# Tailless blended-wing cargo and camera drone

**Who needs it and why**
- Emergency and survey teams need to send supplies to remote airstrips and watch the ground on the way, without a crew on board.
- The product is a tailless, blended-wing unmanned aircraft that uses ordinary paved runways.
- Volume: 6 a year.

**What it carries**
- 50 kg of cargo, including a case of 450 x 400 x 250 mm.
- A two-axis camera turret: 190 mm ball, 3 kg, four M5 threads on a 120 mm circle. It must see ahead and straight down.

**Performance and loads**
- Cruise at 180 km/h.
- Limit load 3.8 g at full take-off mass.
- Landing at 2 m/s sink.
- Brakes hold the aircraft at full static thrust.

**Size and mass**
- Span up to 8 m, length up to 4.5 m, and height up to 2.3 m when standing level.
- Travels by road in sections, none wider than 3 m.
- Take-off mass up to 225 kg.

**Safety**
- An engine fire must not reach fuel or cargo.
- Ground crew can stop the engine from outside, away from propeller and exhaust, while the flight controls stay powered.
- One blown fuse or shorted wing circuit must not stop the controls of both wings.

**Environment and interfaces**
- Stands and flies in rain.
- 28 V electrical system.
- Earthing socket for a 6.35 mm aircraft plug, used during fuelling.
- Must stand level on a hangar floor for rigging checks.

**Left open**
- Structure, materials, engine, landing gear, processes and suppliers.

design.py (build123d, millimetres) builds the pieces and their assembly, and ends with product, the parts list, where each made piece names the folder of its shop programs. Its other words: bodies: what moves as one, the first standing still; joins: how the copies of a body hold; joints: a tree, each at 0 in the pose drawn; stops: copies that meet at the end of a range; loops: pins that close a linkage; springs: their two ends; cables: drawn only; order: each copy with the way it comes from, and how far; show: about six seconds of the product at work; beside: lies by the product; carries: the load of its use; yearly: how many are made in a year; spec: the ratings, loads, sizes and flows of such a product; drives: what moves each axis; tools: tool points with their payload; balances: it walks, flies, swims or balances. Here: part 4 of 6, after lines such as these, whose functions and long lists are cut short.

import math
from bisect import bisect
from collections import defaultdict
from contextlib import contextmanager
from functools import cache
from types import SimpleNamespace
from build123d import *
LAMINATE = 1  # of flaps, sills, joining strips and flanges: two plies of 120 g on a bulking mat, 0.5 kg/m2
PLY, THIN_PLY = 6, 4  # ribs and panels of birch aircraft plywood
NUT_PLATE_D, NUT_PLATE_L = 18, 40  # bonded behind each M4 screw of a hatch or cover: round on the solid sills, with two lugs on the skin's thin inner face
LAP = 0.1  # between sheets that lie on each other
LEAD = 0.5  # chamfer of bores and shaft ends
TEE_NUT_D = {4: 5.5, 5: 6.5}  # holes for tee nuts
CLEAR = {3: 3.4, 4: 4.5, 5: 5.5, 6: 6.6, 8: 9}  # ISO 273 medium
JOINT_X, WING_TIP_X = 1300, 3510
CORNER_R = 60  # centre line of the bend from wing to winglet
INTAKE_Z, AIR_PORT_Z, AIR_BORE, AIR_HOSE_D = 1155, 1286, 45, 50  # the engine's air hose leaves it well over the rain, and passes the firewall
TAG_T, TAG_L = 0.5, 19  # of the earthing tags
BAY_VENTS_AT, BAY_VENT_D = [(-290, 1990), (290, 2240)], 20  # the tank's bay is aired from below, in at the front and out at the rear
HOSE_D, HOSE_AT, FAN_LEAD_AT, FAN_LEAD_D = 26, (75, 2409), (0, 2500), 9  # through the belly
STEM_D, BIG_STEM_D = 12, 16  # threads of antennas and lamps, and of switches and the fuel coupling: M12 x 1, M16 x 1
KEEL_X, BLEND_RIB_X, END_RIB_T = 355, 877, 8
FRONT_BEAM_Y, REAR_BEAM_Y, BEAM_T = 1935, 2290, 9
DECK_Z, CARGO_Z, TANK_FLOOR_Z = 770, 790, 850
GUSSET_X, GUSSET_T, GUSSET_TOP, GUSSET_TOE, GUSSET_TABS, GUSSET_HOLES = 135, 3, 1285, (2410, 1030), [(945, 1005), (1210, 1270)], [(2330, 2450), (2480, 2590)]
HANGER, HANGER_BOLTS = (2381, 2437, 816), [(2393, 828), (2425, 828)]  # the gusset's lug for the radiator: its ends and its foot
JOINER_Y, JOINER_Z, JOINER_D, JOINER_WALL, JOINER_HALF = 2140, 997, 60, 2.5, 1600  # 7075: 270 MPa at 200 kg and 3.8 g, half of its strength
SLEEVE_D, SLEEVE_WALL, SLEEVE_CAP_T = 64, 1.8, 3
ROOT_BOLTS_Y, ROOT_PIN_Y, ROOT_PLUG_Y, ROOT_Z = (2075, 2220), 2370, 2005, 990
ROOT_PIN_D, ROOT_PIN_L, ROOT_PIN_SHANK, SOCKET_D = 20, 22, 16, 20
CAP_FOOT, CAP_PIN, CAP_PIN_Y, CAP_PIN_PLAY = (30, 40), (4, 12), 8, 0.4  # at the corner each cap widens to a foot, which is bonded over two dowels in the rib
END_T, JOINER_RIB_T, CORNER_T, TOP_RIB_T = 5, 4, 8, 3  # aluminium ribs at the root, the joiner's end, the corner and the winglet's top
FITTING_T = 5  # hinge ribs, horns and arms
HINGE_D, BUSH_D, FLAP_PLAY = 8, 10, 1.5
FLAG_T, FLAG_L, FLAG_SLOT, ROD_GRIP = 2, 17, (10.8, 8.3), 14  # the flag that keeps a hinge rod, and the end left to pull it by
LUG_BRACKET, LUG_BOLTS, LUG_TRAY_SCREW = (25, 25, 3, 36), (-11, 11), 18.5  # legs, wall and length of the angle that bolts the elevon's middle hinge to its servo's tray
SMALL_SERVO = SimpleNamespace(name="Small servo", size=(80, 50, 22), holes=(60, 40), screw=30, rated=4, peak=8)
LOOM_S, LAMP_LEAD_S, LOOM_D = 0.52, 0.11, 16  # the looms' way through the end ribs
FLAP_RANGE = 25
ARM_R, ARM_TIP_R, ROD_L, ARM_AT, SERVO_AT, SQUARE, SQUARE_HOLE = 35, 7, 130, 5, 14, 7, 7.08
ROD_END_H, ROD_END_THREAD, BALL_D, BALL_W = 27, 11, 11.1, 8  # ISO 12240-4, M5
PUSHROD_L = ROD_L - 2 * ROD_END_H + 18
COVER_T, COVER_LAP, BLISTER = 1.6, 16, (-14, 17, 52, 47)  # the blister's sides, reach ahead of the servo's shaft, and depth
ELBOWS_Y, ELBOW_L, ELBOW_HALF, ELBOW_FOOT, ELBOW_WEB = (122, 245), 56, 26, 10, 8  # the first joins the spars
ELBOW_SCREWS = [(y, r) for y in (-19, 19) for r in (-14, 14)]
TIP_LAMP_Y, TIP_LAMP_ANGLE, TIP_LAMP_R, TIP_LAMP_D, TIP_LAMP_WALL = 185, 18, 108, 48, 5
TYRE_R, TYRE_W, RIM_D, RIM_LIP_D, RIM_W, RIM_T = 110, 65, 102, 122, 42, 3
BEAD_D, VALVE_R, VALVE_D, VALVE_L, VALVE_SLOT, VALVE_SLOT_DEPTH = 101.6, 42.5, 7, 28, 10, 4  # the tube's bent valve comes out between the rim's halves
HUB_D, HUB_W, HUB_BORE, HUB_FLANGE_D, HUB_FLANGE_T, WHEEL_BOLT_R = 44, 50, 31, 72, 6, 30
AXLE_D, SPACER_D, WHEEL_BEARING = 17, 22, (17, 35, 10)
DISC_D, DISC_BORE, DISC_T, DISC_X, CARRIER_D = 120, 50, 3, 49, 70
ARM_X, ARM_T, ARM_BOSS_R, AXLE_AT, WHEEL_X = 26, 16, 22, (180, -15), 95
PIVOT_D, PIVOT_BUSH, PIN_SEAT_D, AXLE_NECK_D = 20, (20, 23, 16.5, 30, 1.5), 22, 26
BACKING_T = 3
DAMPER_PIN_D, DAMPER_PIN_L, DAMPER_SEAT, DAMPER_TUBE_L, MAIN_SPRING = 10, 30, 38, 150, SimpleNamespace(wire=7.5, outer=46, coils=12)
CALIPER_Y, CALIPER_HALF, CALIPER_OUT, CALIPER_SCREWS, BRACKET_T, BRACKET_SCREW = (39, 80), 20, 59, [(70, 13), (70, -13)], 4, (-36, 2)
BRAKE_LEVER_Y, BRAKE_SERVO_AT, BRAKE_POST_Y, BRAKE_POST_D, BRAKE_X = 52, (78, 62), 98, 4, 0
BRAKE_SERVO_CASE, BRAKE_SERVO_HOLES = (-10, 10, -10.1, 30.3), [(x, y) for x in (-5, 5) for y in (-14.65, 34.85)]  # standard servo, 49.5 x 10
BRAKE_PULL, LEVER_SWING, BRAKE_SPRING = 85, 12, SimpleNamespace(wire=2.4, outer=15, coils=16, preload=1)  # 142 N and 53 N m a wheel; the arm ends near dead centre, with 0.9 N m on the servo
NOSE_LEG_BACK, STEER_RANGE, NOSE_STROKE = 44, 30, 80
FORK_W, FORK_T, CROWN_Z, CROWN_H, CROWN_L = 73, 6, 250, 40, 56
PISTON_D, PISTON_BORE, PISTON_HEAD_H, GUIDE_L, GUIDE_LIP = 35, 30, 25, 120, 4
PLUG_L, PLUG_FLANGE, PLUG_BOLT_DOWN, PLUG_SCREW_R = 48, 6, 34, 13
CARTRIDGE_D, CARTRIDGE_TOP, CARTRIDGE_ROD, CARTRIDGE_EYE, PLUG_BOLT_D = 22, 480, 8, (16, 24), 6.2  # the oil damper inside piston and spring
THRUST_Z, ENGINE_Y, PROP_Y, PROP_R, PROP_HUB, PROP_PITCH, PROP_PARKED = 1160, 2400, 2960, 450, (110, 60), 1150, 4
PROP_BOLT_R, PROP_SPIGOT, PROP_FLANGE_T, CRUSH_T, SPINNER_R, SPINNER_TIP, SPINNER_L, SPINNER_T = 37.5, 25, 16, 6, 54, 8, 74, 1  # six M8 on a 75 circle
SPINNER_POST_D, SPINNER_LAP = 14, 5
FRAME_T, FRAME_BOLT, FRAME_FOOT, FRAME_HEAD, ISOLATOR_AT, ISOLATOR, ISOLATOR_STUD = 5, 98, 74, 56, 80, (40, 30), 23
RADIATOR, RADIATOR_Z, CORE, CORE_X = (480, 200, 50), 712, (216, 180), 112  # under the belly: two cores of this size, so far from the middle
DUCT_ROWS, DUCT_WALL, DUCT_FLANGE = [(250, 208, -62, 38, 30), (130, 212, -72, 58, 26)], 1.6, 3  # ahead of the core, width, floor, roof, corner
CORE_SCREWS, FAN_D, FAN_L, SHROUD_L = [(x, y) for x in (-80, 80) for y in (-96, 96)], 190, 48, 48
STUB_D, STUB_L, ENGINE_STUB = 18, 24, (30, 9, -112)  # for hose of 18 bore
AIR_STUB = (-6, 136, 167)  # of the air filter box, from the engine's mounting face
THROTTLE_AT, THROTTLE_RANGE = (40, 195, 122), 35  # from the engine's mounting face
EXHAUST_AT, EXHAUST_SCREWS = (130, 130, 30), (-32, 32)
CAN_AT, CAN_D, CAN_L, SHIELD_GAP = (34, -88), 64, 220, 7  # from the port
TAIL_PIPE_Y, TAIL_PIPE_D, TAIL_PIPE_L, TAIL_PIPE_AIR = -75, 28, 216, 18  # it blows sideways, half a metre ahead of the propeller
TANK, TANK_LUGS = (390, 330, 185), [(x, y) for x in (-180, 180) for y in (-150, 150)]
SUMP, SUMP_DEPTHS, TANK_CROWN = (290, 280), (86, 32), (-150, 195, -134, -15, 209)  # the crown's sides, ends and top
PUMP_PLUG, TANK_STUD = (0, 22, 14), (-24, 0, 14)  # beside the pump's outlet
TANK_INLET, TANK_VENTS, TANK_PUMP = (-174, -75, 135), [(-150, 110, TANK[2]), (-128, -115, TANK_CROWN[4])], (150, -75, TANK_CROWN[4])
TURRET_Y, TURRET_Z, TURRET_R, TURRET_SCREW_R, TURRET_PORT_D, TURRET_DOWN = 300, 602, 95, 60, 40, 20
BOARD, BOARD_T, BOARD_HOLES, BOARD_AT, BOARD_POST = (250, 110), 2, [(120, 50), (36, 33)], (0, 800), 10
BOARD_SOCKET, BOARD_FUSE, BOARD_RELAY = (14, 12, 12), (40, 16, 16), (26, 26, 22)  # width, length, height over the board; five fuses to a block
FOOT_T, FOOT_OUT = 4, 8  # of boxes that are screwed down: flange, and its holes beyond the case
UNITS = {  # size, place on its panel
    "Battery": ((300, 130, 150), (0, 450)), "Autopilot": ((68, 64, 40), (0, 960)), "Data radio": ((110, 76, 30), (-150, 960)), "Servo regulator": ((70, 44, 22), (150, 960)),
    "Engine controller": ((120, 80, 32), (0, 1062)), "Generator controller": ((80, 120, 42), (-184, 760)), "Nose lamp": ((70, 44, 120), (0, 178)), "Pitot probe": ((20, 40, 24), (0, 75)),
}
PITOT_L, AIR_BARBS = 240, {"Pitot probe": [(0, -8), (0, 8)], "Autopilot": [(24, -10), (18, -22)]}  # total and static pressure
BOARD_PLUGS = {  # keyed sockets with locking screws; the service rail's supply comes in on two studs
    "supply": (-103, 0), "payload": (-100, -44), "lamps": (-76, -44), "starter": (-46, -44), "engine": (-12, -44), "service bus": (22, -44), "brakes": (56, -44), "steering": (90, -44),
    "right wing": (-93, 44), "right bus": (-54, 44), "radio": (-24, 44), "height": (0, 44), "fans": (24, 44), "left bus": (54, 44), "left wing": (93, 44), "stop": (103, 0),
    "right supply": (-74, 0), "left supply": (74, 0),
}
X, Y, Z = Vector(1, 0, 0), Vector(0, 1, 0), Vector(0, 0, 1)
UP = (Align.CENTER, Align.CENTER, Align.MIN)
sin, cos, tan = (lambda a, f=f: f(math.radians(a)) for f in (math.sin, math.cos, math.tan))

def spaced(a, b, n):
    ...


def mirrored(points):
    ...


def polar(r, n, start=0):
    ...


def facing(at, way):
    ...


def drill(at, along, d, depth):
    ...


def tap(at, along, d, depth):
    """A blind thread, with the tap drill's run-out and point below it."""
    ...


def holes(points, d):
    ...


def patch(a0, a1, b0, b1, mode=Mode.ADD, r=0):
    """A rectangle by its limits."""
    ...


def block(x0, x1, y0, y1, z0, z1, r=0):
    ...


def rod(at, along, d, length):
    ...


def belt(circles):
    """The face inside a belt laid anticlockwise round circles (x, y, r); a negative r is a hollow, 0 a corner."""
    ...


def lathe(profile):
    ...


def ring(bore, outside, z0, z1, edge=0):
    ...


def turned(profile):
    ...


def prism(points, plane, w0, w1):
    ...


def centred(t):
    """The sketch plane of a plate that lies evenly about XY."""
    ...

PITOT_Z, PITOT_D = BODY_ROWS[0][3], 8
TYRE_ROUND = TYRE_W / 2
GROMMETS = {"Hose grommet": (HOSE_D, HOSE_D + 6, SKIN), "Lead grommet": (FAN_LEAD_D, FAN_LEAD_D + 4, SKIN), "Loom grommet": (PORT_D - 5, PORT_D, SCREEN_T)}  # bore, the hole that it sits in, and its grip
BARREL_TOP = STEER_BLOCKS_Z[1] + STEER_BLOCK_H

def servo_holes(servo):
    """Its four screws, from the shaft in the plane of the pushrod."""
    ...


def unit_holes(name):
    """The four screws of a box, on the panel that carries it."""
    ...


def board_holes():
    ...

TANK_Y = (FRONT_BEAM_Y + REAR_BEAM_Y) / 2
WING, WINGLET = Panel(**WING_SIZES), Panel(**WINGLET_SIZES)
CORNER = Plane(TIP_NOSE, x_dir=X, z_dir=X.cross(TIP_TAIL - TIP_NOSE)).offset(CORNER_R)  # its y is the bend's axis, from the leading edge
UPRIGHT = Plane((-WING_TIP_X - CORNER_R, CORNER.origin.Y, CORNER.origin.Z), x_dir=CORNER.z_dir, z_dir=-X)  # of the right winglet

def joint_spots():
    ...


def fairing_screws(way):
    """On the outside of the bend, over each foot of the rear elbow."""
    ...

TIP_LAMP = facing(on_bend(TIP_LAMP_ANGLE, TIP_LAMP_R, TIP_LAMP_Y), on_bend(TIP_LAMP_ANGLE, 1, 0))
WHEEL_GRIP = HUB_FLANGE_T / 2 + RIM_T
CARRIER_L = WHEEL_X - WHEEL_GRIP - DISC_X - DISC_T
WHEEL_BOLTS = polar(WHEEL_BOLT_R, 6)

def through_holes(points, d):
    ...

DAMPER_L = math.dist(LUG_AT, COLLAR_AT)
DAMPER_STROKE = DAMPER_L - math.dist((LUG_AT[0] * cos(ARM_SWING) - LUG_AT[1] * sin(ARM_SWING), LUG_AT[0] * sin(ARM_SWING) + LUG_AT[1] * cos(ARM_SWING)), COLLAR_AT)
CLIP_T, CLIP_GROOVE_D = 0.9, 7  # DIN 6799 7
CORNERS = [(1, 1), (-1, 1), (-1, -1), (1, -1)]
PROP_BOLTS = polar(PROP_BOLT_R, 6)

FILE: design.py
def make_crush_plate():
    with BuildPart() as plate:
        with BuildSketch(centred(CRUSH_T)):
            Circle(SPINNER_R - SPINNER_T - 0.3)  # centres the spinner's rim
            holes(PROP_BOLTS, CLEAR[8])
            holes([(0, 0)], CLEAR[6])
        extrude(amount=CRUSH_T)
    return plate.part


SPINNER_ARC = ((SPINNER_R - SPINNER_T - SPINNER_TIP) ** 2 + SPINNER_L**2) / (2 * (SPINNER_R - SPINNER_T - SPINNER_TIP))  # inside


def make_spinner():
    """An ogive from its flat tip at z = 0, inside, to its rim."""
    with BuildPart() as spinner:
        with BuildSketch(Plane.XZ):
            for grow, mode in ((SPINNER_T, Mode.ADD), (0, Mode.SUBTRACT)):
                flank = Face(Wire.make_circle(SPINNER_ARC + grow, Plane((SPINNER_R - SPINNER_T - SPINNER_ARC, SPINNER_L))))
                add(flank & belt([(CLEAR[6] / 2, -grow, 0), (SPINNER_R + 1, -grow, 0), (SPINNER_R + 1, SPINNER_L, 0), (CLEAR[6] / 2, SPINNER_L, 0)]), mode=mode)
        revolve(axis=Axis.Z)
    return spinner.part


SPINNER_POST_L = SPINNER_L - SPINNER_LAP


def make_spinner_post():
    with BuildPart() as post:
        Cylinder(SPINNER_POST_D / 2, SPINNER_POST_L, align=UP)
        tap((0, 0, 0), Z, 6, 14)
        tap((0, 0, SPINNER_POST_L), -Z, 6, 14)
    return post.part


def core_flange():
    with BuildSketch() as flange:
        RectangleRounded(2 * CORE_X - 1, RADIATOR[1] + 4, 12)
        holes(CORE_SCREWS, CLEAR[4])
    extrude(flange.sketch, amount=DUCT_FLANGE)


CORE_ROW = (CORE[0] + 2 * DUCT_WALL, -CORE[1] / 2 - DUCT_WALL, CORE[1] / 2 + DUCT_WALL, 16)


def airway(rows, wall):
    """A loft through these rows to the core's face, less a wall."""
    with BuildPart() as way:
        for z, width, floor, roof, r in (*rows, (DUCT_FLANGE, *CORE_ROW), (0, *CORE_ROW)):
            with BuildSketch(Plane((0, (floor + roof) / 2, z))):
                RectangleRounded(width - 2 * wall, roof - floor - 2 * wall, r - wall)
        loft(ruled=True)
    return way.part


def make_radiator_duct():
    """From the core's face forward along z. Its mouth stands clear of the belly's boundary layer."""
    with BuildPart() as duct:
        core_flange()
        add(airway(DUCT_ROWS, 0))
        add(airway(DUCT_ROWS, DUCT_WALL), mode=Mode.SUBTRACT)
    return duct.part


def make_fan_shroud():
    """From the core's rear face aft along z. It gathers the air of the whole core into the fan, whose screws pass its four posts."""
    r = FAN_D / 2 + 2
    throat = [(SHROUD_L, 2 * r, -r, r, r - 5)]
    with BuildPart() as shroud:
        core_flange()
        add(airway(throat, 0))
        with BuildSketch():
            for x, y in CORE_SCREWS:
                add(belt([(x, y, 5), (0.7 * x, 0.7 * y, 1)]))
            holes(CORE_SCREWS, CLEAR[4])
        extrude(amount=SHROUD_L)
        add(airway(throat, DUCT_WALL), mode=Mode.SUBTRACT)
    return shroud.part


def make_turret_ring():
    with BuildPart() as turret_ring:
        with BuildSketch(centred(BACKING_T)):
            Circle(TURRET_SCREW_R + 12)
            holes([(0, 0)], 2 * TURRET_SCREW_R - 24)
            holes(polar(TURRET_SCREW_R, 4, 45), CLEAR[5])
        extrude(amount=BACKING_T)
    return turret_ring.part


def make_distribution_board():
    """As it is bought, with its sockets, fuses and relay."""
    fuses = mirrored([(38, y) for y in (-14, 14)])
    with BuildPart() as board:
        with BuildSketch():
            Rectangle(*BOARD)
            holes(board_holes(), 3.2)
        extrude(amount=BOARD_T)
        for (w, l, h), points in ((BOARD_SOCKET, BOARD_PLUGS.values()), (BOARD_FUSE, fuses), (BOARD_RELAY, [(0, 0)])):
            add([block(x - w / 2, x + w / 2, y - l / 2, y + l / 2, 1, BOARD_T + h) for x, y in points])
    return board.part


# ---------------------------------------------------------------- Standard parts

HEADS = {"ISO4762": {3: (5.5, 3), 4: (7, 4), 5: (8.5, 5), 6: (10, 6), 8: (13, 8)}, "ISO7380": {3: (5.7, 1.65), 4: (7.6, 2.2), 5: (9.5, 2.75), 6: (10.5, 3.3), 8: (14, 4.4)}}
KEYS = {3: 2.5, 4: 3, 5: 4, 6: 5, 8: 6}
NUTS = {"ISO10511": {4: (7, 3.2, 5), 5: (8, 4.7, 6.2), 6: (10, 5.2, 7), 8: (13, 6.8, 9.2)}, "ISO4035": {5: (8, 2.5, 2.5), 12: (18, 6, 6), 16: (24, 8, 8), 20: (30, 10, 10)}}  # flats, hexagon, height
WASHERS = {"ISO7089": {4: (4.3, 9, 0.8), 5: (5.3, 10, 1), 6: (6.4, 12, 1.6)}, "ISO7093": {4: (4.3, 12, 1), 5: (5.3, 15, 1), 8: (8.4, 24, 2)}}


def revolved(profile):
    with BuildPart() as part:
        turned(profile)
    return part.part


def hexagon(flats, z0, z1, mode=Mode.ADD):
    add(prism(polar(flats / math.sqrt(3), 6), Plane.XY, z0, z1), mode=mode)


def make_screw(standard, d, length):
    across, height = HEADS[standard][d]
    head = [(across / 2, height, height / 10)] if standard == "ISO4762" else [(across / 2, 0.2 * height), (0.4 * across, 0.65 * height), (0.24 * across, height)]
    with BuildPart() as screw:
        turned([(0, -length), (d / 2, -length, min(0.12 * d, 0.6)), (d / 2, 0), (across / 2, 0), *head, (0, height)])
        hexagon(KEYS[d] * (1 if standard == "ISO4762" else 0.8), 0.45 * height, height, Mode.SUBTRACT)
    return screw.part


def make_nut(standard, d):
    flats, body, height = NUTS[standard][d]
    with BuildPart() as nut:
        hexagon(flats, 0, body)
        Cylinder(0.47 * flats, height, align=UP)
        drill((0, 0, 0), Z, d, height)
    return nut.part


def make_washer(standard, d):
    bore_d, outside, t = WASHERS[standard][d]
    return revolved(ring(bore_d, outside, 0, t))


def flanged(bore_d, outside, length, flange, t):
    """The flange stands on z = 0, the body goes down."""
    return revolved([(bore_d / 2, t - length), (outside / 2, t - length), (outside / 2, 0), (flange / 2, 0), (flange / 2, t), (bore_d / 2, t)])


def make_round_nut_plate():
    return revolved([(2, 0), (6, 0), (NUT_PLATE_D / 2, LAP), (NUT_PLATE_D / 2, 0.6), (3.5, 0.6), (3.5, 5), (2, 5)])


def make_long_nut_plate():
    with BuildPart() as plate:
        turned([(2, 0), (14, 0), (NUT_PLATE_L / 2, LAP), (NUT_PLATE_L / 2, 0.6), (3.5, 0.6), (3.5, 5), (2, 5)])
        Box(NUT_PLATE_D, 2 * NUT_PLATE_L, 12, mode=Mode.INTERSECT)
    return plate.part


def make_tee_nut(d):
    return flanged(d, TEE_NUT_D[d], d + 3, 2 * d + 7, 1.2)  # without its prongs


def make_nut_plate():
    """Its one lug, which takes the adhesive, points along y."""
    with BuildPart() as plate:
        with BuildSketch():
            patch(-6, 6, -6, 28, r=4)
        extrude(amount=0.6)
        Cylinder(2.75, 4, align=UP)
        drill((0, 0, 0), Z, 3, 4)
    return plate.part


def make_cable_bush():
    return flanged(LOOM_D - 3, LOOM_D, CORNER_T + 2.5, LOOM_D + 3, 1.5)


def make_firewall_bush(hole):
    return flanged(hole - 5, hole, BEAM_T + 3, hole + 6, 2)


def make_hinge_bush():
    return flanged(HINGE_D + 0.06, BUSH_D, 5.5, 15, 1)


def make_pivot_bush():
    return flanged(*PIVOT_BUSH)


def make_bearing_ring(size, outer):
    bore_d, outside, width = size
    split_d = bore_d + 0.32 * (outside - bore_d)
    return revolved(ring(split_d + 0.4, outside, 0, width, 0.3) if outer else ring(bore_d, split_d, 0, width, 0.3))


def make_e_clip():
    with BuildPart() as clip:
        turned(ring(CLIP_GROOVE_D, 14, 0, CLIP_T))
        add(block(0, 8, -3, 3, 0, CLIP_T), mode=Mode.SUBTRACT)
    return clip.part


def make_dowel(d, length):
    return revolved([(0, 0), (d / 2, 0, d / 10), (d / 2, length, d / 10), (0, length)])


def make_shoulder_screw(d, length, thread_d, thread_l, head_d, head_h, key):
    with BuildPart() as screw:
        turned([(0, -thread_l), (thread_d / 2, -thread_l, 0.6), (thread_d / 2, 0), (d / 2, 0), (d / 2, length), (head_d / 2, length), (head_d / 2, length + head_h, 0.7), (0, length + head_h)])
        hexagon(key, length + head_h - 0.8 * key, length + head_h, Mode.SUBTRACT)
    return screw.part


def make_standoff():
    with BuildPart() as standoff:
        hexagon(5.5, 0, BOARD_POST)
        drill((0, 0, 0), Z, 3, BOARD_POST)
    return standoff.part


def make_pushrod():
    return revolved([(0, -PUSHROD_L), (2.5, -PUSHROD_L, LEAD), (2.5, 0, LEAD), (0, 0)])


def make_rod_end():
    with BuildPart() as rod_end:
        Cylinder(8, 6, rotation=(90, 0, 0))
        turned([(0, -ROD_END_H), (4.5, -ROD_END_H), (4.5, -12), (2.9, -7), (0, -7)])
        hexagon(9, -ROD_END_H, 4 - ROD_END_H)
        Sphere(BALL_D / 2 + 0.03, rotation=(90, 0, 0), mode=Mode.SUBTRACT)
        drill((0, 0, -ROD_END_H), Z, 5, ROD_END_THREAD)
    return rod_end.part


def make_rod_end_ball():
    with BuildPart() as ball:
        Sphere(BALL_D / 2, rotation=(90, 0, 0))
        Box(20, BALL_W, 20, mode=Mode.INTERSECT)
        drill((0, -BALL_W, 0), Y, 5, 2 * BALL_W)
    return ball.part


def make_isolator():
    r, h, stud = ISOLATOR[0] / 2, ISOLATOR[1], ISOLATOR_STUD
    return revolved([(0, -stud), (4, -stud, 0.6), (4, 0), (r, 0), (r, h), (4, h), (4, h + stud, 0.6), (0, h + stud)])


# ---------------------------------------------------------------- Bought units


def make_servo_case(servo):
    length, width, height = servo.size
    with BuildPart() as case:
        add(block(SERVO_AT, SERVO_AT + width, -length / 2, length / 2, -height / 2, height / 2, 2))
        add(rod((SERVO_AT + width / 2, -length / 2, 0), -Y, 10, 3))
        drill((SERVO_AT, 0, 0), X, 10.1, 10)
        through_holes(servo_holes(servo), CLEAR[4])
    return case.part


def make_servo_output():
    with BuildPart() as output:
        add(rod((ARM_AT + FITTING_T, 0, 0), X, 10, SERVO_AT + 9.9 - ARM_AT - FITTING_T))
        add(block(ARM_AT + 0.3, ARM_AT + FITTING_T, -SQUARE / 2, SQUARE / 2, -SQUARE / 2, SQUARE / 2))
        drill((ARM_AT, 0, 0), X, 4, 12)
    return output.part


def make_tyre():
    with BuildPart() as tyre:
        with BuildSketch(Plane.XZ):
            with Locations((TYRE_R - TYRE_ROUND, 0)):
                Circle(TYRE_ROUND)
                holes(polar(TYRE_ROUND, 20, 9)[:2] + polar(TYRE_ROUND, 20, 9)[-2:], 4)
            patch(0, BEAD_D / 2, -TYRE_W, TYRE_W, Mode.SUBTRACT)
            for side in (1, -1):
                patch(0, RIM_LIP_D / 2, side * RIM_W / 2, side * TYRE_W, Mode.SUBTRACT)
        revolve(axis=Axis.Z)
        add([rod((0, VALVE_R, 0), Y, VALVE_D - 1, 12), rod((0, VALVE_R, -VALVE_D / 2), Z, VALVE_D, VALVE_L)])
    return tyre.part


def damper_eye():
    """A clevis about X at the origin, under a spring seat."""
    add(Plane.YZ * Solid.extrude(Pos(Z=-DAMPER_PIN_L / 2) * belt([(0, 0, 12), (12, DAMPER_SEAT - 4, 0), (-12, DAMPER_SEAT - 4, 0)]), Z * DAMPER_PIN_L))
    add(block(-ARM_T / 2 - 0.2, ARM_T / 2 + 0.2, -20, 20, -20, DAMPER_SEAT - 7), mode=Mode.SUBTRACT)
    drill((-DAMPER_PIN_L, 0, 0), X, DAMPER_PIN_D, 2 * DAMPER_PIN_L)
    add(rod((0, 0, DAMPER_SEAT - 4), Z, MAIN_SPRING.outer + 2, 4))


def make_damper_tube():
    with BuildPart() as damper:
        damper_eye()
        add(rod((0, 0, DAMPER_SEAT), Z, 24, DAMPER_TUBE_L - DAMPER_SEAT))
        drill((0, 0, DAMPER_TUBE_L), -Z, 10.1, 20)
        drill((0, 0, DAMPER_TUBE_L - 20), -Z, 18.1, 10 + DAMPER_STROKE)
    return damper.part


def make_damper_rod():
    piston = DAMPER_L - DAMPER_TUBE_L + 20
    with BuildPart() as damper:
        damper_eye()
        turned([(0, DAMPER_SEAT), (5, DAMPER_SEAT), (5, piston), (9, piston), (9, piston + 10), (0, piston + 10)])
    return damper.part


def make_nose_damper_tube():
    """At its height above the floor. Its foot closes the piston's bore, and the crown's dowel holds it."""
    foot, fit, stroke = CROWN_Z - CROWN_H / 2, PISTON_BORE / 2 - 0.1, NOSE_STROKE + 12
    with BuildPart() as damper:
        turned([(0, foot), (fit, foot, LEAD), (fit, foot + CROWN_H, 1), (CARTRIDGE_D / 2, foot + CROWN_H), (CARTRIDGE_D / 2, CARTRIDGE_TOP, 1), (0, CARTRIDGE_TOP)])
        drill((0, 0, CARTRIDGE_TOP), -Z, CARTRIDGE_ROD + 0.1, 20)
        drill((0, 0, CARTRIDGE_TOP - 19), -Z, 16.1, stroke + 1)
        drill((-PISTON_D, 0, CROWN_Z), X, 8, 2 * PISTON_D)
    return damper.part


def make_nose_damper_rod():
    """Its eye hangs on the top plug's bolt."""
    (eye, length), r, seat, piston = CARTRIDGE_EYE, CARTRIDGE_ROD / 2, BARREL_TOP - PLUG_L, CARTRIDGE_TOP - 20
    with BuildPart() as damper:
        turned([(0, piston - 10), (8, piston - 10), (8, piston), (r, piston), (r, seat), (eye / 2 - 0.1, seat, LEAD), (eye / 2 - 0.1, seat + length, 1.5), (0, seat + length)])
        drill((-eye, 0, BARREL_TOP - PLUG_BOLT_DOWN), X, PLUG_BOLT_D, 2 * eye)
    return damper.part


def make_damper_spring():
    wire, length, radius = MAIN_SPRING.wire, DAMPER_L - 2 * DAMPER_SEAT, (MAIN_SPRING.outer - MAIN_SPRING.wire) / 2
    with BuildPart() as spring:
        with BuildLine():
            coil = Helix((length - wire) / MAIN_SPRING.coils, length - wire, radius, center=(0, 0, wire / 2))
        with BuildSketch(Plane(coil @ 0, z_dir=coil % 0)):
            Circle(wire / 2)
        sweep(is_frenet=True)
    return spring.part


def make_caliper():
    """From the axle: x aft, y up, z outboard."""
    with BuildPart() as caliper:
        add(block(*CALIPER_Y, -CALIPER_HALF, CALIPER_HALF, ARM_X, CALIPER_OUT, 3))
        drill((0, 0, DISC_X - 0.3), Z, DISC_D + 4, DISC_T + 0.6)
        drill((BRAKE_LEVER_Y, 0, ARM_X), Z, 10.1, 12)
        for at in CALIPER_SCREWS:
            drill((*at, ARM_X), Z, 6, 16)
    return caliper.part


def brake_arm(length, z0, z1):
    """A lever with a post for the spring's hook."""
    add(Solid.extrude(Pos(Z=z0) * belt([(0, 0, 6), (length, 0, 4)]), Z * (z1 - z0)))
    add(rod((length, 0, z0), -Z, BRAKE_POST_D, z0 - BRAKE_X + BRAKE_SPRING.outer / 2 + 1))
    add(rod((length, 0, BRAKE_X - BRAKE_SPRING.outer / 2 - 1), -Z, BRAKE_POST_D + 3, 1))


def make_caliper_lever():
    with BuildPart() as lever:
        brake_arm(BRAKE_POST_Y - BRAKE_LEVER_Y, 9, 14)
        add(rod((0, 0, 14), Z, 10, ARM_X + 11.9 - 14))
    return lever.part


BRAKE_EARS = ARM_X - BRACKET_T


def make_brake_servo():
    x0, x1, y0, y1 = BRAKE_SERVO_CASE
    with BuildPart() as case:
        add(block(x0, x1, y0, y1, BRAKE_EARS - 10, BRAKE_EARS + 26.5, 1))
        add(block(x0 + 1, x1 - 1, y0 - 7.8, y1 + 7.8, BRAKE_EARS - 2.5, BRAKE_EARS))
        drill((0, 0, BRAKE_EARS - 10), Z, 6.1, 6)
        through_holes(BRAKE_SERVO_HOLES, 4.4)
    return case.part


def make_brake_servo_arm():
    with BuildPart() as arm:
        brake_arm(BRAKE_POST_Y - BRAKE_SERVO_AT[0], 8, 11)
        add(rod((0, 0, 11), Z, 6, BRAKE_EARS - 4.1 - 11))
    return arm.part


SHAFT_OUT = 480  # the gearbox ends here, from the mounting face


def make_engine():
    """From the middle of its mounting face, along y."""
    (lever_x, throttle_y, throttle_z), (port_x, port_y, port_z), top = THROTTLE_AT, EXHAUST_AT, THROTTLE_AT[2] - SMALL_SERVO.size[2] / 2
    ahead = Plane((0, 0, 0), x_dir=X, z_dir=Y)
    with BuildPart() as engine:
        for y0, y1, inset in ((20, 32, 0), (32, 44, 8), (44, 56, 0), (56, 74, 8), (74, 110, 0), (110, 150, 4), (150, 165, 0)):
            with BuildSketch(ahead.offset(y0)):
                RectangleRounded(240 - 2 * inset, 2 * top, 45)
            extrude(amount=y1 - y0)
        add(ahead * lathe([(0, -60), (44, -60, 6), (44, 20), (85, 20), (85, 230, 8), (70, 230), (70, 290), (42, 380), (42, SHAFT_OUT, 3), (0, SHAFT_OUT)]))
        add([rod((a * ISOLATOR_AT, 0, b * ISOLATOR_AT), Y, ISOLATOR[0], 20) for a, b in CORNERS])
        add(Pos(lever_x - SERVO_AT - 26, throttle_y) * lathe([(0, 60), (26, 60), (26, throttle_z + 12), (20, throttle_z + 12), (20, throttle_z + 20), (0, throttle_z + 20)]))
        add([Pos(*AIR_STUB) * block(-30, 30, STUB_L, STUB_L + 70, -27, 27, 4), rod(AIR_STUB, Y, AIR_BORE, STUB_L + 2)])  # air filter box
        drill(AIR_STUB, Y, AIR_BORE - 3, STUB_L)
        add(block(100, port_x, port_y - 45, port_y + 45, port_z - 20, port_z + 20))
        add([rod((-110, y, 0), -X, 18, 42) for y in (84, 130)])
        for x, y, z in mirrored([ENGINE_STUB]):
            add([rod((x, y, z), Z, STUB_D, STUB_L + 8), block(x - 10, x + 10, y - 10, 24, z + STUB_L, z + STUB_L + 20, 3)])
        add(Pos(-62, 60, top) * lathe([(0, -5), (26, -5), (26, 40, 5), (16, 40), (16, 52, 2), (0, 52)]))  # header tank and filler cap
        drill((0, SHAFT_OUT, 0), -Y, 40.1, 30)
        drill((lever_x - SERVO_AT, throttle_y, throttle_z), -X, 8.1, 12)
        for at, way, d, depth in engine_threads():
            drill(at, way, d, depth)
    return engine.part


def engine_threads():
    (lever_x, throttle_y, throttle_z), (port_x, port_y, port_z) = THROTTLE_AT, EXHAUST_AT
    return ([((a * ISOLATOR_AT, 0, b * ISOLATOR_AT), Y, 8, 27) for a, b in CORNERS] + [((port_x, port_y + y, port_z), -X, 8, 18) for y in EXHAUST_SCREWS]
            + [((lever_x - x, throttle_y - ROD_L + y, throttle_z - SMALL_SERVO.size[2] / 2), -Z, 4, 12) for x, y in servo_holes(SMALL_SERVO)])


def make_throttle_lever():
    with BuildPart() as lever:
        add(Plane.YZ.offset(ARM_AT) * Solid.extrude(belt([(0, 0, 9), (0, -ARM_R, ARM_TIP_R)]), Z * FITTING_T))
        add(rod((ARM_AT + FITTING_T, 0, 0), X, 8, SERVO_AT + 11.9 - ARM_AT - FITTING_T))
        drill((ARM_AT, 0, -ARM_R), X, 5, FITTING_T)
    return lever.part


def make_propeller_shaft():
    """Along z, from the face of its flange."""
    inside = ENGINE_Y + SHAFT_OUT - 29.9 - PROP_Y
    with BuildPart() as shaft:
        turned([(0, inside), (20, inside), (20, -PROP_FLANGE_T - 10), (30, -PROP_FLANGE_T), (50, -PROP_FLANGE_T, 1), (50, 0, 1), (PROP_SPIGOT / 2 - 0.05, 0), (PROP_SPIGOT / 2 - 0.05, 20, 1), (0, 20)])
        through_holes(PROP_BOLTS, 8)
    return shaft.part


def make_propeller():
    across, thick = PROP_HUB
    rows = [(30, 60, 52), (80, 70, 36), (150, 92, 20), (230, 100, 15), (310, 92, 11), (380, 72, 8), (425, 50, 5), (PROP_R, 20, 3)]  # radius, chord, thickness
    sections = []
    for r, chord, t in rows:
        twist = min(math.degrees(math.atan(PROP_PITCH / (2 * math.pi * r))), 50) * min((r - 30) / 120, 1)
        sections.append(Wire([Edge.make_ellipse(chord / 2, t / 2, Plane((r, 0, thick / 2), x_dir=(0, cos(twist), -sin(twist)), z_dir=X))]))
    blade = Solid.make_loft(sections)
    with BuildPart() as propeller:
        Cylinder(across / 2, thick, align=UP)
        add([blade, blade.rotate(Axis.Z, 180)])
        through_holes([(0, 0)], PROP_SPIGOT)
        through_holes(PROP_BOLTS, 8.2)
    return propeller.part

def make_silencer():
    """From the exhaust port. A heat shield lies under the can."""
    (x, z), r = CAN_AT, CAN_D / 2
    can, start = Plane((x, -CAN_L / 2, z), x_dir=X, z_dir=Y), Vector(x, TAIL_PIPE_Y, z)
    with BuildPart() as silencer:
        add(can * lathe(ring(CAN_D + 2 * SHIELD_GAP, CAN_D + 2 * SHIELD_GAP + 1, 0, CAN_L)))
        add(block(-50, 100, -CAN_L, CAN_L, z - TAIL_PIPE_D / 2 - 3, 0), mode=Mode.SUBTRACT)
        add([rod((x, y, z), -Z, 10, r + SHIELD_GAP + 0.4) for y in (-CAN_L / 3, CAN_L / 3)])
        add(can * lathe([(0, 0), (r, 0, 8), (r, CAN_L, 8), (0, CAN_L)]))
        add([rod((6, 0, 0), X, 36, 26), Pos(32, 0, 0) * Solid.make_sphere(20), rod((32, 0, 0), -Z, 36, 66)])
        add(block(0, 6, -45, 45, -20, 20))
        add(rod(start, X, TAIL_PIPE_D, TAIL_PIPE_L))
        drill(start + X * TAIL_PIPE_L, -X, TAIL_PIPE_D - 3, TAIL_PIPE_L - 50)
        for y in EXHAUST_SCREWS:
            drill((0, y, 0), X, CLEAR[8], 6)
    return silencer.part


def radiator_threads():
    """For the ducts and the fans."""
    return [((side * CORE_X + x, y, way * RADIATOR[2] / 2), Z * -way, 4, 12) for side in (1, -1) for x, y in CORE_SCREWS for way in (1, -1)]


def make_radiator():
    """From its middle: y up, z forward."""
    (width, height, depth), ear = RADIATOR, GUSSET_X + GUSSET_T / 2
    with BuildPart() as radiator:
        add(block(-width / 2, width / 2, -height / 2 - 2, height / 2 + 2, -depth / 2, depth / 2, 2))
        add([block(x - CORE[0] / 2, x + CORE[0] / 2, y - 4, y + 4, -depth, depth) for x in (CORE_X, -CORE_X) for y in spaced(4 - CORE[1] / 2, CORE[1] / 2 - 4, 14)], mode=Mode.SUBTRACT)
        for side in (1, -1):
            add(rod((side * HOSE_AT[0], height / 2, 0), Y, STUB_D, STUB_L))
            add(block(*sorted((side * ear, side * (ear + 3))), height / 2, HANGER_BOLTS[0][1] - RADIATOR_Z + 9, -depth / 2 + 1, depth / 2 - 1))
        for y, z in HANGER_BOLTS:
            drill((-width, z - RADIATOR_Z, HOSE_AT[1] - y), X, CLEAR[6], 2 * width)
        for at, way, d, length in radiator_threads():
            drill(at, way, d, length)
    return radiator.part


def make_fan():
    """Along z from its flange. Its rotor is drawn with it."""
    with BuildPart() as fan:
        core_flange()
        turned(ring(FAN_D, FAN_D + 4, 0, FAN_L))
        drill((0, 0, 0), Z, FAN_D, DUCT_FLANGE)
        turned([(0, 8), (34, 8, 4), (34, FAN_L + 8, 4), (0, FAN_L + 8)])
        with PolarLocations(FAN_D / 4 + 13, 7):
            with Locations((0, 0, FAN_L / 2 - 2)):
                Box(FAN_D / 2 - 34, 38, 2, rotation=(35, 0, 0))
        with PolarLocations(FAN_D / 4 + 1, 4, 45):
            with Locations((0, 0, FAN_L - 3)):
                Box(FAN_D / 2, 4, 5)
    return fan.part


def make_grommet(name):
    bore_d, hole, grip = GROMMETS[name]
    lip, barb = hole / 2 + 3, hole / 2 + 0.8
    return revolved([(bore_d / 2, -grip - 3.2), (hole / 2 - 0.5, -grip - 3.2), (barb, -grip - 0.2), (hole / 2, -grip - 0.2), (hole / 2, 0.2), (lip, 0.2), (lip, 2.2), (bore_d / 2, 2.2)])


def make_fuel_tank():
    width, length, height = TANK
    with BuildPart() as tank:
        add(block(-width / 2, width / 2, -length / 2, length / 2, 0, height, 16))
        add(block(*TANK_CROWN[:4], height - 30, TANK_CROWN[4], 8))
        add(prism([(-SUMP[1] / 2, 0), (-SUMP[1] / 2, -SUMP_DEPTHS[0]), (SUMP[1] / 2, -SUMP_DEPTHS[1]), (SUMP[1] / 2, 0)], Plane.YZ, -SUMP[0] / 2, SUMP[0] / 2))
        for x, y in TANK_LUGS:
            add(block(x - 16, x + 16, y - 16, y + 16, FOOT_T, height), mode=Mode.SUBTRACT)
        add(Solid.extrude(belt([(*TANK_LUGS[k], 14) for k in (0, 2, 3, 1)]), Z * FOOT_T))
        with BuildSketch(Plane.YZ):
            with Locations((JOINER_Y - TANK_Y, JOINER_Z - TANK_FLOOR_Z - PLY / 2 + 50)):
                SlotCenterToCenter(100, JOINER_D + 10, rotation=90)
        extrude(amount=width, both=True, mode=Mode.SUBTRACT)
        add(Pos(*TANK_INLET) * block(-40, 0, -20, 20, -20, height, 6), mode=Mode.SUBTRACT)
        add([rod(Vector(TANK_INLET) + X * 8, -X, 10, 24), *[rod(at, Z, 6, 12) for at in TANK_VENTS]])
        add(Pos(*TANK_PUMP) * lathe([(0, 0), (36, 0), (36, 6), (6, 6), (6, 16), (0, 16)]))
        add([rod(Vector(TANK_PUMP) + Vector(x, y), Z, d, top) for (x, y, top), d in ((PUMP_PLUG, 14), (TANK_STUD, 5))])
        through_holes(TANK_LUGS, 6.8)
    return tank.part


def make_unit(name):
    """A box on a flange, with its socket on top."""
    (w, l, h), (x, y) = UNITS[name]
    with BuildPart() as unit:
        add(block(-w / 2 - 2 * FOOT_OUT, w / 2 + 2 * FOOT_OUT, -l / 2, l / 2, 0, FOOT_T))
        add(block(-w / 2, w / 2, -l / 2 + 1, l / 2 - 1, 1, h, 3))
        if name == "Pitot probe":
            add(facing((0, -l / 2 + 1, PITOT_Z - DECK_Z - PLY / 2), -Y) * lathe([(0, 0), (PITOT_D / 2, 0), (PITOT_D / 2, PITOT_L - 10), (1.5, PITOT_L), (1, PITOT_L), (1, PITOT_L - 20), (0, PITOT_L - 20)]))
        elif name == "Nose lamp":
            add(Pos(Z=h) * lathe([(0, 0), (19, 0), (19, 6), (15, 14), (8, 19), (0, 20)]))
        else:
            add(rod((0, 0, h), Z, 20, 10))
        for barb in AIR_BARBS.get(name, ()):
            add(rod((*barb, h), Z, 3.5, 10))
        through_holes([(a - x, b - y) for a, b in unit_holes(name)], 7 if name == "Battery" else CLEAR[4])
    return unit.part


def on_stem(d, length):
    add(rod((0, 0, 0), -Z, d, length))


def make_satellite_antenna():
    with BuildPart() as antenna:
        turned([(0, 0), (24, 0), (24, 6), (18, 12), (0, 14)])
        on_stem(STEM_D, 14)
    return antenna.part


def make_blade_antenna():
    with BuildPart() as antenna:
        add(Solid.make_loft([Wire([Edge.make_ellipse(chord / 2, t / 2, Plane((0, y, z), x_dir=Y, z_dir=Z))]) for y, z, chord, t in ((0, 0, 56, 18), (24, 70, 28, 5))]))
        on_stem(STEM_D, 14)
    return antenna.part


def make_altimeter():
    with BuildPart() as altimeter:
        turned([(0, 0), (22, 0), (22, 16, 3), (16, 16), (16, 14), (0, 14)])
        on_stem(STEM_D, 14)
    return altimeter.part


def make_tip_lamp():
    r = TIP_LAMP_D / 2
    with BuildPart() as lamp:
        with BuildSketch(Plane.XZ):
            Circle(r)
            patch(0, r, 0, r, Mode.INTERSECT)
        revolve(axis=Axis.Z)
        on_stem(STEM_D, 14)
    return lamp.part


def make_stop_button():
    with BuildPart() as button:
        turned([(0, 0), (10, 0), (10, 5), (7, 5), (7, 13), (15, 13), (15, 27, 4), (0, 27)])
        on_stem(BIG_STEM_D, 28)
    return button.part


def make_master_switch():
    with BuildPart() as switch:
        turned([(0, 0), (9, 0), (9, 2, 0.8), (0, 2)])
        on_stem(BIG_STEM_D, 28)
    return switch.part


def make_fuel_coupling():
    with BuildPart() as coupling:
        turned([(0, 0), (12, 0), (12, 3), (10, 3), (10, 9, 1), (0, 9)])
        on_stem(BIG_STEM_D, 14)
        on_stem(10, 28)
    return coupling.part


def make_fuel_vent():
    with BuildPart() as vent:
        turned([(0, 0), (9, 0), (9, 3), (4, 3), (4, 15, 1), (0, 15)])
        on_stem(STEM_D, 14)
        drill((0, 0, 15), -Z, 4, 29)
    return vent.part


def make_bay_vent():
    """Its scarfed mouth looks along y."""
    r = BAY_VENT_D / 2
    with BuildPart() as vent:
        turned([(r - 3, -14), (r, -14), (r, 0), (r + 4, 0), (r + 4, 2), (r - 2, 2), (r - 2, 22), (r - 3, 22)])
        split(bisect_by=facing((0, 0, 13), (0, 1, 1)), keep=Keep.BOTTOM)
    return vent.part


def make_earth_socket():
    with BuildPart() as earth_socket:
        turned([(0, 0), (9, 0), (9, 3, 1), (0, 3)])
        on_stem(STEM_D, 14)
        drill((0, 0, 3), -Z, 6.4, 15)
    return earth_socket.part


def make_earth_tag(d):
    """Its tail points along x. Without its teeth."""
    with BuildPart() as tag:
        with BuildSketch():
            add(belt([(0, 0, 0.75 * d), (TAG_L, 0, 3)]))
            holes([(0, 0)], d + 0.4)
        extrude(amount=TAG_T)
    return tag.part


def make_root_socket():
    return revolved([(0, -END_RIB_T - 14), (SOCKET_D / 2, -END_RIB_T - 14), (SOCKET_D / 2, 0), (13, 0), (13, 2), (8, 2), (8, 16), (0, 16)])


def make_root_plug():
    return revolved([(8, 7), (11, 7), (11, 22), (9, 22), (9, 46), (5, 52), (0, 52), (0, 16), (8, 16)])


TURRET_HEAD, TURRET_BALL_W = TURRET_R + 14, 120


def make_turret_base():
    """From the middle of the ball, like its other parts."""
    top = DECK_Z - PLY / 2 - TURRET_Z
    with BuildPart() as base:
        turned([(0, TURRET_HEAD + 20), (20.1, TURRET_HEAD + 20), (20.1, TURRET_HEAD + 0.5), (75, TURRET_HEAD + 0.5), (75, top, 2), (10, top), (10, top + 12), (0, top + 12)])
        for at in polar(TURRET_SCREW_R, 4, 45):
            drill((*at, top), -Z, 5, 14)
    return base.part


def make_turret_yoke():
    with BuildPart() as yoke:
        with BuildSketch(Plane.XZ):
            Circle(TURRET_R)
            patch(0, TURRET_R, 0, TURRET_HEAD)
            patch(0, 20, 0, TURRET_HEAD + 19.9)
            patch(-TURRET_R, 0, -200, 200, Mode.SUBTRACT)
        revolve(axis=Axis.Z)
        add(block(-TURRET_BALL_W / 2 - 0.5, TURRET_BALL_W / 2 + 0.5, -200, 200, -200, TURRET_R + 1), mode=Mode.SUBTRACT)
        drill((-TURRET_BALL_W / 2 - 12, 0, 0), X, 30.1, TURRET_BALL_W + 24)
    return yoke.part


def make_turret_ball():
    with BuildPart() as ball:
        Sphere(TURRET_R, rotation=(0, 90, 0))
        Box(TURRET_BALL_W, 400, 400, mode=Mode.INTERSECT)
        add(rod((-TURRET_BALL_W / 2 - 11.9, 0, 0), X, 30, TURRET_BALL_W + 23.8))
        sight = Vector(0, -cos(TURRET_DOWN), -sin(TURRET_DOWN))
        for x, d in ((-24, 44), (26, 36)):  # day and thermal cameras
            drill(X * x + sight * TURRET_R, -sight, d, 20)
    return ball.part


# ---------------------------------------------------------------- Putting it together

PLACES, BODIES, STANDARD = defaultdict(list), defaultdict(list, airframe=[]), {}
JOINS, JOINTS, LOOPS, STOPS, DRIVES, SPRINGS, CABLES, GROUPS, ORDER = ([] for _ in range(9))
STEPS = [ORDER]
SIDES, LEVELS = {1: "left", -1: "right"}, {1: "upper", -1: "lower"}
KINDS = {"ISO4762": "Cap screw", "ISO7380": "Button screw", "ISO10511": "Lock nut", "ISO4035": "Thin nut", "ISO7089": "Washer", "ISO7093": "Large washer"}


def listed(v):
    return [round(c, 4) for c in v]


def join(how, copies, *others):
    JOINS.extend([copy, other, how] for copy in ([copies] if isinstance(copies, str) else copies) for other in others)


class Bench:
    """A frame in which pieces are laid out for the left side. With hand -1 they land mirrored, on the right."""

    def __init__(self, hand=1, plane=Plane.XY, body="airframe"):
        self.hand, self.plane, self.body = hand, plane, body

    def at(self, plane=Plane.XY, body=None):
        return Bench(self.hand, Plane(self.plane.location * plane.location), body or self.body)

    def reflect(self, v):
        return Vector(v.X * self.hand, v.Y, v.Z)

    def point(self, *p):
        return self.reflect(self.plane.from_local_coords(Vector(*p)))

    def way(self, v):
        return self.point(v) - self.point(0, 0, 0)

    def place(self, name, at=Plane.XY, flip="x"):
        """flip: the piece's own axis along which it is symmetric, or mirrored for the other hand."""
        plane = self.at(at).plane
        x, z = (self.reflect(v) * (self.hand if flip == axis else 1) for v, axis in ((plane.x_dir, "x"), (plane.z_dir, "z")))
        PLACES[name].append(Plane(self.reflect(plane.origin), x_dir=x, z_dir=z).location)
        BODIES[self.body].append(f"{name}-{len(PLACES[name])}")
        return BODIES[self.body][-1]

    def step(self, copies, *moves):
        """moves: the way out, from its place."""
        step, moves = {"put": copies}, [self.way(move) for move in moves]
        if len(moves) > 1:
            step["path"] = [listed(move) for move in moves]
        elif moves:
            step |= {"from": listed(moves[0].normalized()), "travel": round(moves[0].length)}
        STEPS[-1].append(step)
        return copies

    def put(self, name, at=Plane.XY, *moves, flip="x"):
        return self.step([self.place(name, at, flip)], *moves)[0]

    def plate(self, name, at=Plane.XY, *moves):
        return self.put(name, at, *moves, flip="z")

    def each(self, name, planes, travel, *then):
        """Copies that come in along their own axes; those that come the same way go in one step."""
        planes = planes if isinstance(planes, list) else [planes]
        ways = defaultdict(list)
        for plane in planes:
            ways[tuple(listed(plane.z_dir))].append(self.place(name, plane))
        return [copy for way, copies in ways.items() for copy in self.step(copies, Vector(way) * travel, *then)]

    def fit(self, standard, size, planes, *then):
        """Standard screws (size: d and length), nuts and washers (size: d)."""
        d, *length = size if isinstance(size, tuple) else (size,)
        text = "M" + "x".join(map(str, [d, *length] + [1] * (standard == "ISO4035" and d > 8)))
        STANDARD[f"{KINDS[standard]} {text}"] = (standard, text, d, *length)
        return self.each(f"{KINDS[standard]} {text}", planes, sum(length) + 20, *then)

    def bolt(self, d, length, planes, grip, washer=None):
        """Cap screws right through, with lock nuts."""
        self.fit("ISO4762", (d, length), planes)
        far = [facing(p.origin - p.z_dir * grip, -p.z_dir) for p in planes]
        if washer:
            self.fit(washer, d, far)
            far = [p.offset(WASHERS[washer][d][2]) for p in far]
        self.fit("ISO10511", d, far)

    def bolt_on_wood(self, d, length, planes, grip):
        """The same, with a large washer under each head."""
        t = WASHERS["ISO7093"][d][2]
        self.fit("ISO7093", d, planes)
        self.bolt(d, length, [p.offset(t) for p in planes], grip + t)

    @contextmanager
    def aside(self, name, *moves):
        """What is put meanwhile is built on its own, and then comes in as one."""
        group = f"{name} {sum(name == g.rsplit(' ', 1)[0] for g in GROUPS) + 1}"
        GROUPS.append(group)
        STEPS.append([])
        yield
        steps = STEPS.pop()
        STEPS[-1].append({"group": group, "steps": steps})
        self.step([f"@{group}"], *moves)

    def axis(self, at, axis, kind="hinge"):
        return {"at": listed(self.point(at)), "axis": listed(self.way(axis) * (self.hand if kind == "hinge" else 1))}

    def joint(self, name, at, axis, limits=None, kind="hinge", **words):
        """A new body of that name, which moves on this one. Gives the same frame, on the new body."""
        JOINTS.append({"name": name, "type": kind, "on": self.body, "moves": name, **self.axis(at, axis, kind), **({"range": list(limits)} if limits else {}), **words})
        return self.at(body=name)

    def loop(self, body, at, axis):
        LOOPS.append({"between": [self.body, body], **self.axis(at, axis)})


def drive(joint, by, rated, peak, speed):
    DRIVES.append({"joint": joint, "by": by, "rated": rated, "peak": peak, "speed": speed})


def spring(copy, *ends):
    SPRINGS.append({"copy": copy, **{key: [bench.body, listed(bench.point(at))] for key, (bench, at) in zip(("from", "to"), ends)}})


def along(x, points, way=X):
    """Planes that face along a way, at these (y, z)."""
    return [facing((x, y, z), way) for y, z in points]


def over(z, points, way=Z):
    return [facing((x, y, z), way) for x, y in points]


def across(y, points, way=Y):
    return [facing((x, y, z), way) for x, z in points]


def under(spots, depth):
    return [Plane(spot.origin - spot.z_dir * depth, x_dir=spot.x_dir, z_dir=-spot.z_dir) for spot in spots]


def lying(x, y=0, z=0):
    """The plane of a plate that stands across X."""
    return Plane((x, y, z), x_dir=Y, z_dir=X)


# Linkages


def servo_with_arm(kit, name, servo, speed=150, case=Plane((0, -ROD_L, 0))):
    """The servo, with its arm on the square of its output."""
    output = kit.joint(f"{name} servo", (0, -ROD_L, 0), X).at(Plane((0, -ROD_L, 0)))
    drive(name, kit.step([kit.place(f"{servo.name} case", case, "z"), output.place(f"{servo.name} output", flip="z")]), servo.rated, servo.peak, speed)
    output.plate("Servo arm", lying(ARM_AT + FITTING_T / 2), X * -20)
    output.fit("ISO7093", 4, facing((ARM_AT, 0, 0), -X))
    output.fit("ISO4762", (4, 10), facing((ARM_AT - 1, 0, 0), -X))


def pushrod(kit, name, *moves):
    """Two ball ends on a threaded rod, screwed to the servo's arm."""
    link, ends = kit.at(body=name).joint(f"{name} pushrod", (0, 0, -ARM_R), X), [(kit.at(body=name), 0, 1), (kit.at(body=f"{name} servo"), -ROD_L, -1)]
    link.loop(f"{name} servo", (0, -ROD_L, -ARM_R), X)
    ends[1][0].fit("ISO7089", 5, facing((ARM_AT, -ROD_L, -ARM_R), -X))
    with kit.aside("pushrod", *moves):
        link.put("Pushrod", facing((0, (PUSHROD_L - ROD_L) / 2, -ARM_R), Y))
        for arm, y, way in ends:
            end = Plane((0, y, -ARM_R), x_dir=Z, z_dir=Y * way)
            link.fit("ISO4035", 5, end.offset(-ROD_END_H - NUTS["ISO4035"][5][2]))
            kit.step([link.place("Rod end", end), arm.place("Rod end ball", end)], Y * (20 * way))
    ends[1][0].fit("ISO4762", (5, 16), facing((-BALL_W / 2, -ROD_L, -ARM_R), -X))


def connect(kit, name):
    """The pushrod's other end, to the arm of what it drives."""
    arm = kit.at(body=name)
    arm.put("Washer M5", facing((ARM_AT, 0, -ARM_R), -X), Z * -30)
    arm.fit("ISO4762", (5, 16), facing((-BALL_W / 2, 0, -ARM_R), -X))


# Wings


def build_flap(hinge, panel, name):
    flap, title = panel.flap, panel.flap_name
    web = hinge.plate(f"{title} web", flap.web.plane)
    ribs = []
    for key, strip in flap.ribs.items():
        ribs.append(hinge.plate(f"{title} {key} rib" if isinstance(key, str) else f"{title} rib {key}", strip.plane, Z * -70))
        if isinstance(key, str):
            way = X if key == "outer" or key == "horn" and not panel.is_wing else -X
            join("press", hinge.each("Hinge bush", facing(strip.plane.origin + way * (FITTING_T / 2), way), 10), ribs[-1])
    join("glue", ribs, web)
    if panel.is_wing:
        skins = [hinge.put(f"{title} skin {letter}", Plane.XY, Z * (60 * side)) for letter, side in zip("AB" if hinge.hand > 0 else "CD", (1, -1))]
    else:
        skins = [hinge.plate(f"{title} skin {'A' if side * hinge.hand > 0 else 'B'}", Plane.XY, Z * (60 * side)) for side in (1, -1)]
    join("glue", skins, web, *ribs)
    join("glue", *skins)


def end_screw(bench, at):
    bench.fit("ISO7093", 8, at)
    bench.fit("ISO7380", (8, 16), at.offset(WASHERS["ISO7093"][8][2]))


def build_skin(bench, panel, name, screws, move):
    """With a nut plate bonded behind each screw of its cover. screws: its spot, and whether the lug points to the tip (1) or the root (-1)."""
    foil, frame, plates = panel.foil, panel.foil.swept(panel.skin_x), []
    for spot, way in screws:
        x, y, _ = spot.origin
        share = foil.u_at(x, y, 1) ** 2
        lug = foil.chord(x + way, share) - foil.chord(x, share)
        plates.append(Plane(spot.offset(-foil.skin - LAP).origin, x_dir=spot.z_dir.cross(lug), z_dir=-spot.z_dir))
    if not plates:
        return bench.put(name, frame, move)
    with bench.aside("skin", move):
        skin = bench.put(name, frame)
        join("glue", bench.each("Nut plate", plates, 10), skin)
    return skin


def build_panel(bench, panel, side):
    """Spars and ribs, then the skins, the flap and its drive. Gives the ribs at the root and at the tip."""
    title, name, aft = panel.name, f"{side} {panel.flap_name.lower()}", panel.hinge.y_dir * 200
    which = lambda piece: f"{side} {piece}".capitalize()
    spar = bench.plate(f"{title} spar", panel.spar.plane)
    doublers = [bench.plate("Wing spar doubler", panel.doubler.plane, aft)] if panel.is_wing else []
    ribs = [bench.plate(f"{title} rib {k}", web.plane, Z * 130) for k, web in enumerate(panel.ribs, 1)]
    join("glue", ribs + doublers, spar)
    kit = bench.at(panel.linkage)
    tray = bench.plate(f"{title} servo tray", panel.tray.plane, aft)
    with bench.aside("rear spar", aft):
        rear = bench.plate(f"{title} rear spar", panel.rear.plane)
        hinges = [bench.plate(f"{title} hinge rib {k}", web.plane, aft) for k, web in enumerate(panel.hinge_ribs, 1)]
        hinges += [bench.plate("Hinge lug", panel.lug.plane, aft)] if panel.is_wing else []
    if panel.is_wing:
        (x, y, z), wall = panel.lug_corner, LUG_BRACKET[2]
        kit.plate("Lug bracket", Plane(panel.lug_corner, x_dir=X, z_dir=Y), Z * -60)
        kit.fit("ISO4762", (4, 8), over(z - wall, panel.bracket_screws(), -Z))
        kit.bolt(4, 16, along(x + wall, [(y + shift, 0) for shift in LUG_BOLTS]), wall + FITTING_T)
    join("glue", [tray, *ribs, *hinges], rear)
    caps = [bench.plate(f"{title} spar cap", cap.plane, Z * (40 * s)) for s, cap in panel.caps.items()]
    ends = [bench.plate(f"{title} {end} rib", web.plane, X * (40 * s)) for end, web, s in (("root", panel.root_rib, -1), ("tip", panel.tip_rib, 1))]
    join("glue", [tray, *caps, *ends], spar)
    join("glue", doublers, ends[0], ribs[0])
    join("press", bench.each("Cap dowel", [spot.offset(-CAP_PIN[1]) for spot in panel.pin_spots()], 20), ends[panel.is_wing])
    stringers = [(s, bench.plate("Upper stringer" if s > 0 else "Lower stringer", plane, Z * (40 * s))) for s, plane in panel.stringers]
    corner, way = panel.tip if panel.is_wing else panel.root, X * panel.outward
    join("glue", bench.each("Cable bush", [facing(Vector(corner, p.Y, p.Z), way) for p in panel.loom_holes()], 15), ends[panel.is_wing])
    if panel.is_wing:
        with bench.aside("sleeve", X * -330):
            socket = bench.put("Joiner sleeve", facing((JOINT_X, JOINER_Y, JOINER_Z), X))
            join("glue", bench.plate("Sleeve cap", lying(JOINER_HALF + 0.5 + SLEEVE_CAP_T / 2, JOINER_Y, JOINER_Z), X * 20), socket)
        join("glue", socket, ends[0], ribs[0])
        join("press", bench.put("Root pin", facing((JOINT_X, ROOT_PIN_Y, ROOT_Z), -X), X * -20), ends[0])
        end_screw(bench, facing((JOINT_X + END_T, ROOT_PIN_Y, ROOT_Z), X))
    flanges = [bench.put(which(f"{level} spar flange"), panel.rear.plane, panel.hinge.z_dir * (40 * s)) for s, level in LEVELS.items() if panel.is_wing]
    join("glue", flanges, rear)
    names = ["upper skin", "lower skin"] if panel.is_wing else ["outer skin", "inner skin"]
    skins = [build_skin(bench, panel, which(f"{title.lower()} {names[1]}"), zip(panel.cover_spots(), (-1, -1, 1, 1)), Z * -120)]
    nose = panel.foil.swept(panel.strip_x)
    strip = bench.put(which("wing edge strip"), nose, Z * 80) if panel.is_wing else bench.plate("Winglet edge strip", nose, Z * 80)
    skins.append(build_skin(bench, panel, which(f"{title.lower()} {names[0]}"), [(spot, 1) for spot in joint_spots() if panel.is_wing], Z * 120))
    join("glue", skins, strip, rear, *ends, *ribs)
    join("glue", *skins)
    JOINS.extend([skin, land, "glue"] for lands in (caps, flanges) for skin, land in zip(skins[::-1], lands))
    JOINS.extend([stringer, skins[s > 0], "glue"] for s, stringer in stringers)

    hinge = bench.at(panel.hinge)
    with bench.aside(panel.flap_name.lower(), aft * 1.3):
        build_flap(hinge.joint(name, (panel.flap_l / 2, 0, 0), X, (-FLAP_RANGE, FLAP_RANGE)), panel, name)
    with hinge.aside("hinge rod", way * (panel.pin_l + 20)):
        pin = hinge.put(f"{panel.flap_name} hinge rod", facing((panel.pin_end, 0, 0), way))
        join("weld", bench.plate("Hinge flag", lying(*panel.flag), panel.hinge.x_dir * (40 * panel.outward)), pin)
    bench.fit("ISO4762", (4, 8), facing(panel.flag + Y * FLAG_L + way * (FLAG_T / 2), way))
    with kit.aside("servo", Z * -90):
        servo_with_arm(kit, name, panel.servo)
        pushrod(kit, name, X * -30)
    kit.fit("ISO4762", (4, panel.servo.screw), over(-panel.servo.size[2] / 2, [(x, y - ROD_L) for x, y in servo_holes(panel.servo)], -Z))
    connect(kit, name)
    kit.put(which(f"{panel.flap_name.lower()} servo cover"), Plane.XY, Z * -50)
    bench.fit("ISO7380", (3, 8), [spot.offset(LAP + COVER_T) for spot in panel.cover_spots()])
    return ends


def build_wing(hand):
    wing, side = Bench(hand), SIDES[hand]
    corner = wing.at(CORNER)
    with wing.aside("wing", X * (JOINER_HALF - JOINT_X + 40)):
        build_panel(wing, WING, side)
        corner.step([corner.place("Elbow", Plane((0, y, 0), x_dir=X, z_dir=-Y), "z") for y in ELBOWS_Y], X * 40)
        corner.fit("ISO4762", (6, 20), along(ELBOW_FOOT, [(elbow + y, r - CORNER_R) for elbow in ELBOWS_Y for y, r in ELBOW_SCREWS]))
        with corner.aside("winglet", Z * 60):
            winglet = Bench(-hand, UPRIGHT)
            _, top = build_panel(winglet, WINGLET, side)
            join("glue", winglet.plate("Winglet cap", Plane.XY, X * 20), top)
        corner.fit("ISO4762", (6, 20), over(-ELBOW_FOOT, [(CORNER_R + r, elbow + y) for elbow in ELBOWS_Y for y, r in ELBOW_SCREWS], -Z))
        with corner.aside("lamp fairing", Y * -260):
            corner.put(f"{side} front fairing".capitalize())
            corner.each("Red tip lamp" if hand > 0 else "Green tip lamp", TIP_LAMP, 20)
            corner.fit("ISO4035", STEM_D, under([TIP_LAMP], TIP_LAMP_WALL), Y * 120)
        corner.put("Rear fairing", Plane.XY if hand > 0 else Plane((0, 0, 0), x_dir=Z, z_dir=-X), Y * 420)
        corner.fit("ISO7380", (4, 12), fairing_screws(-1) + fairing_screws(1))
    wing.fit("ISO4762", (8, 16), along(JOINT_X + END_T, [(y, ROOT_Z) for y in ROOT_BOLTS_Y]), X * 20, Z * 120)
    wing.each("Root plug", facing((JOINT_X, ROOT_PLUG_Y, ROOT_Z), X), 30, Y * 40, Z * 120)
    wing.put(f"{side} joint cover".capitalize(), Plane.XY, Z * 60)
    wing.fit("ISO7380", (3, 6), [spot.offset(LAP + LAMINATE) for spot in joint_spots()])


# Landing gear


def build_wheel(fixed, name, braked):
    """In a frame whose z is the axle."""
    wheel, seat = fixed.joint(name, (0, 0, 0), Z), HUB_W / 2 - WHEEL_BEARING[2]
    hub = wheel.put("Wheel hub")
    for way in (Z, -Z):
        outer, _ = fixed.step([bench.place(f"Wheel bearing {ring_name} ring", facing(way * seat, way)) for bench, ring_name in ((wheel, "outer"), (fixed, "inner"))], way * 20)
        join("press", outer, hub)
        if way == Z:
            fixed.put("Bearing spacer", Plane((0, 0, -seat)), Z * -60)
    wheel.put("Rim half", Plane.XY, Z * 40)
    wheel.put("Tyre", Plane.XY, Z * -80)
    wheel.put("Rim half", Plane((0, 0, 0), x_dir=-X, z_dir=-Z), Z * -50)
    grip = 2 * WHEEL_GRIP
    if braked:
        wheel.put("Disc carrier", Plane((0, 0, -WHEEL_GRIP - CARRIER_L)), Z * -50)
        wheel.plate("Brake disc", Plane((0, 0, -WHEEL_GRIP - CARRIER_L - DISC_T / 2)), Z * -20)
        grip += CARRIER_L + DISC_T
    wheel.bolt(5, 60 if braked else 22, over(WHEEL_GRIP - grip, WHEEL_BOLTS, -Z), grip)
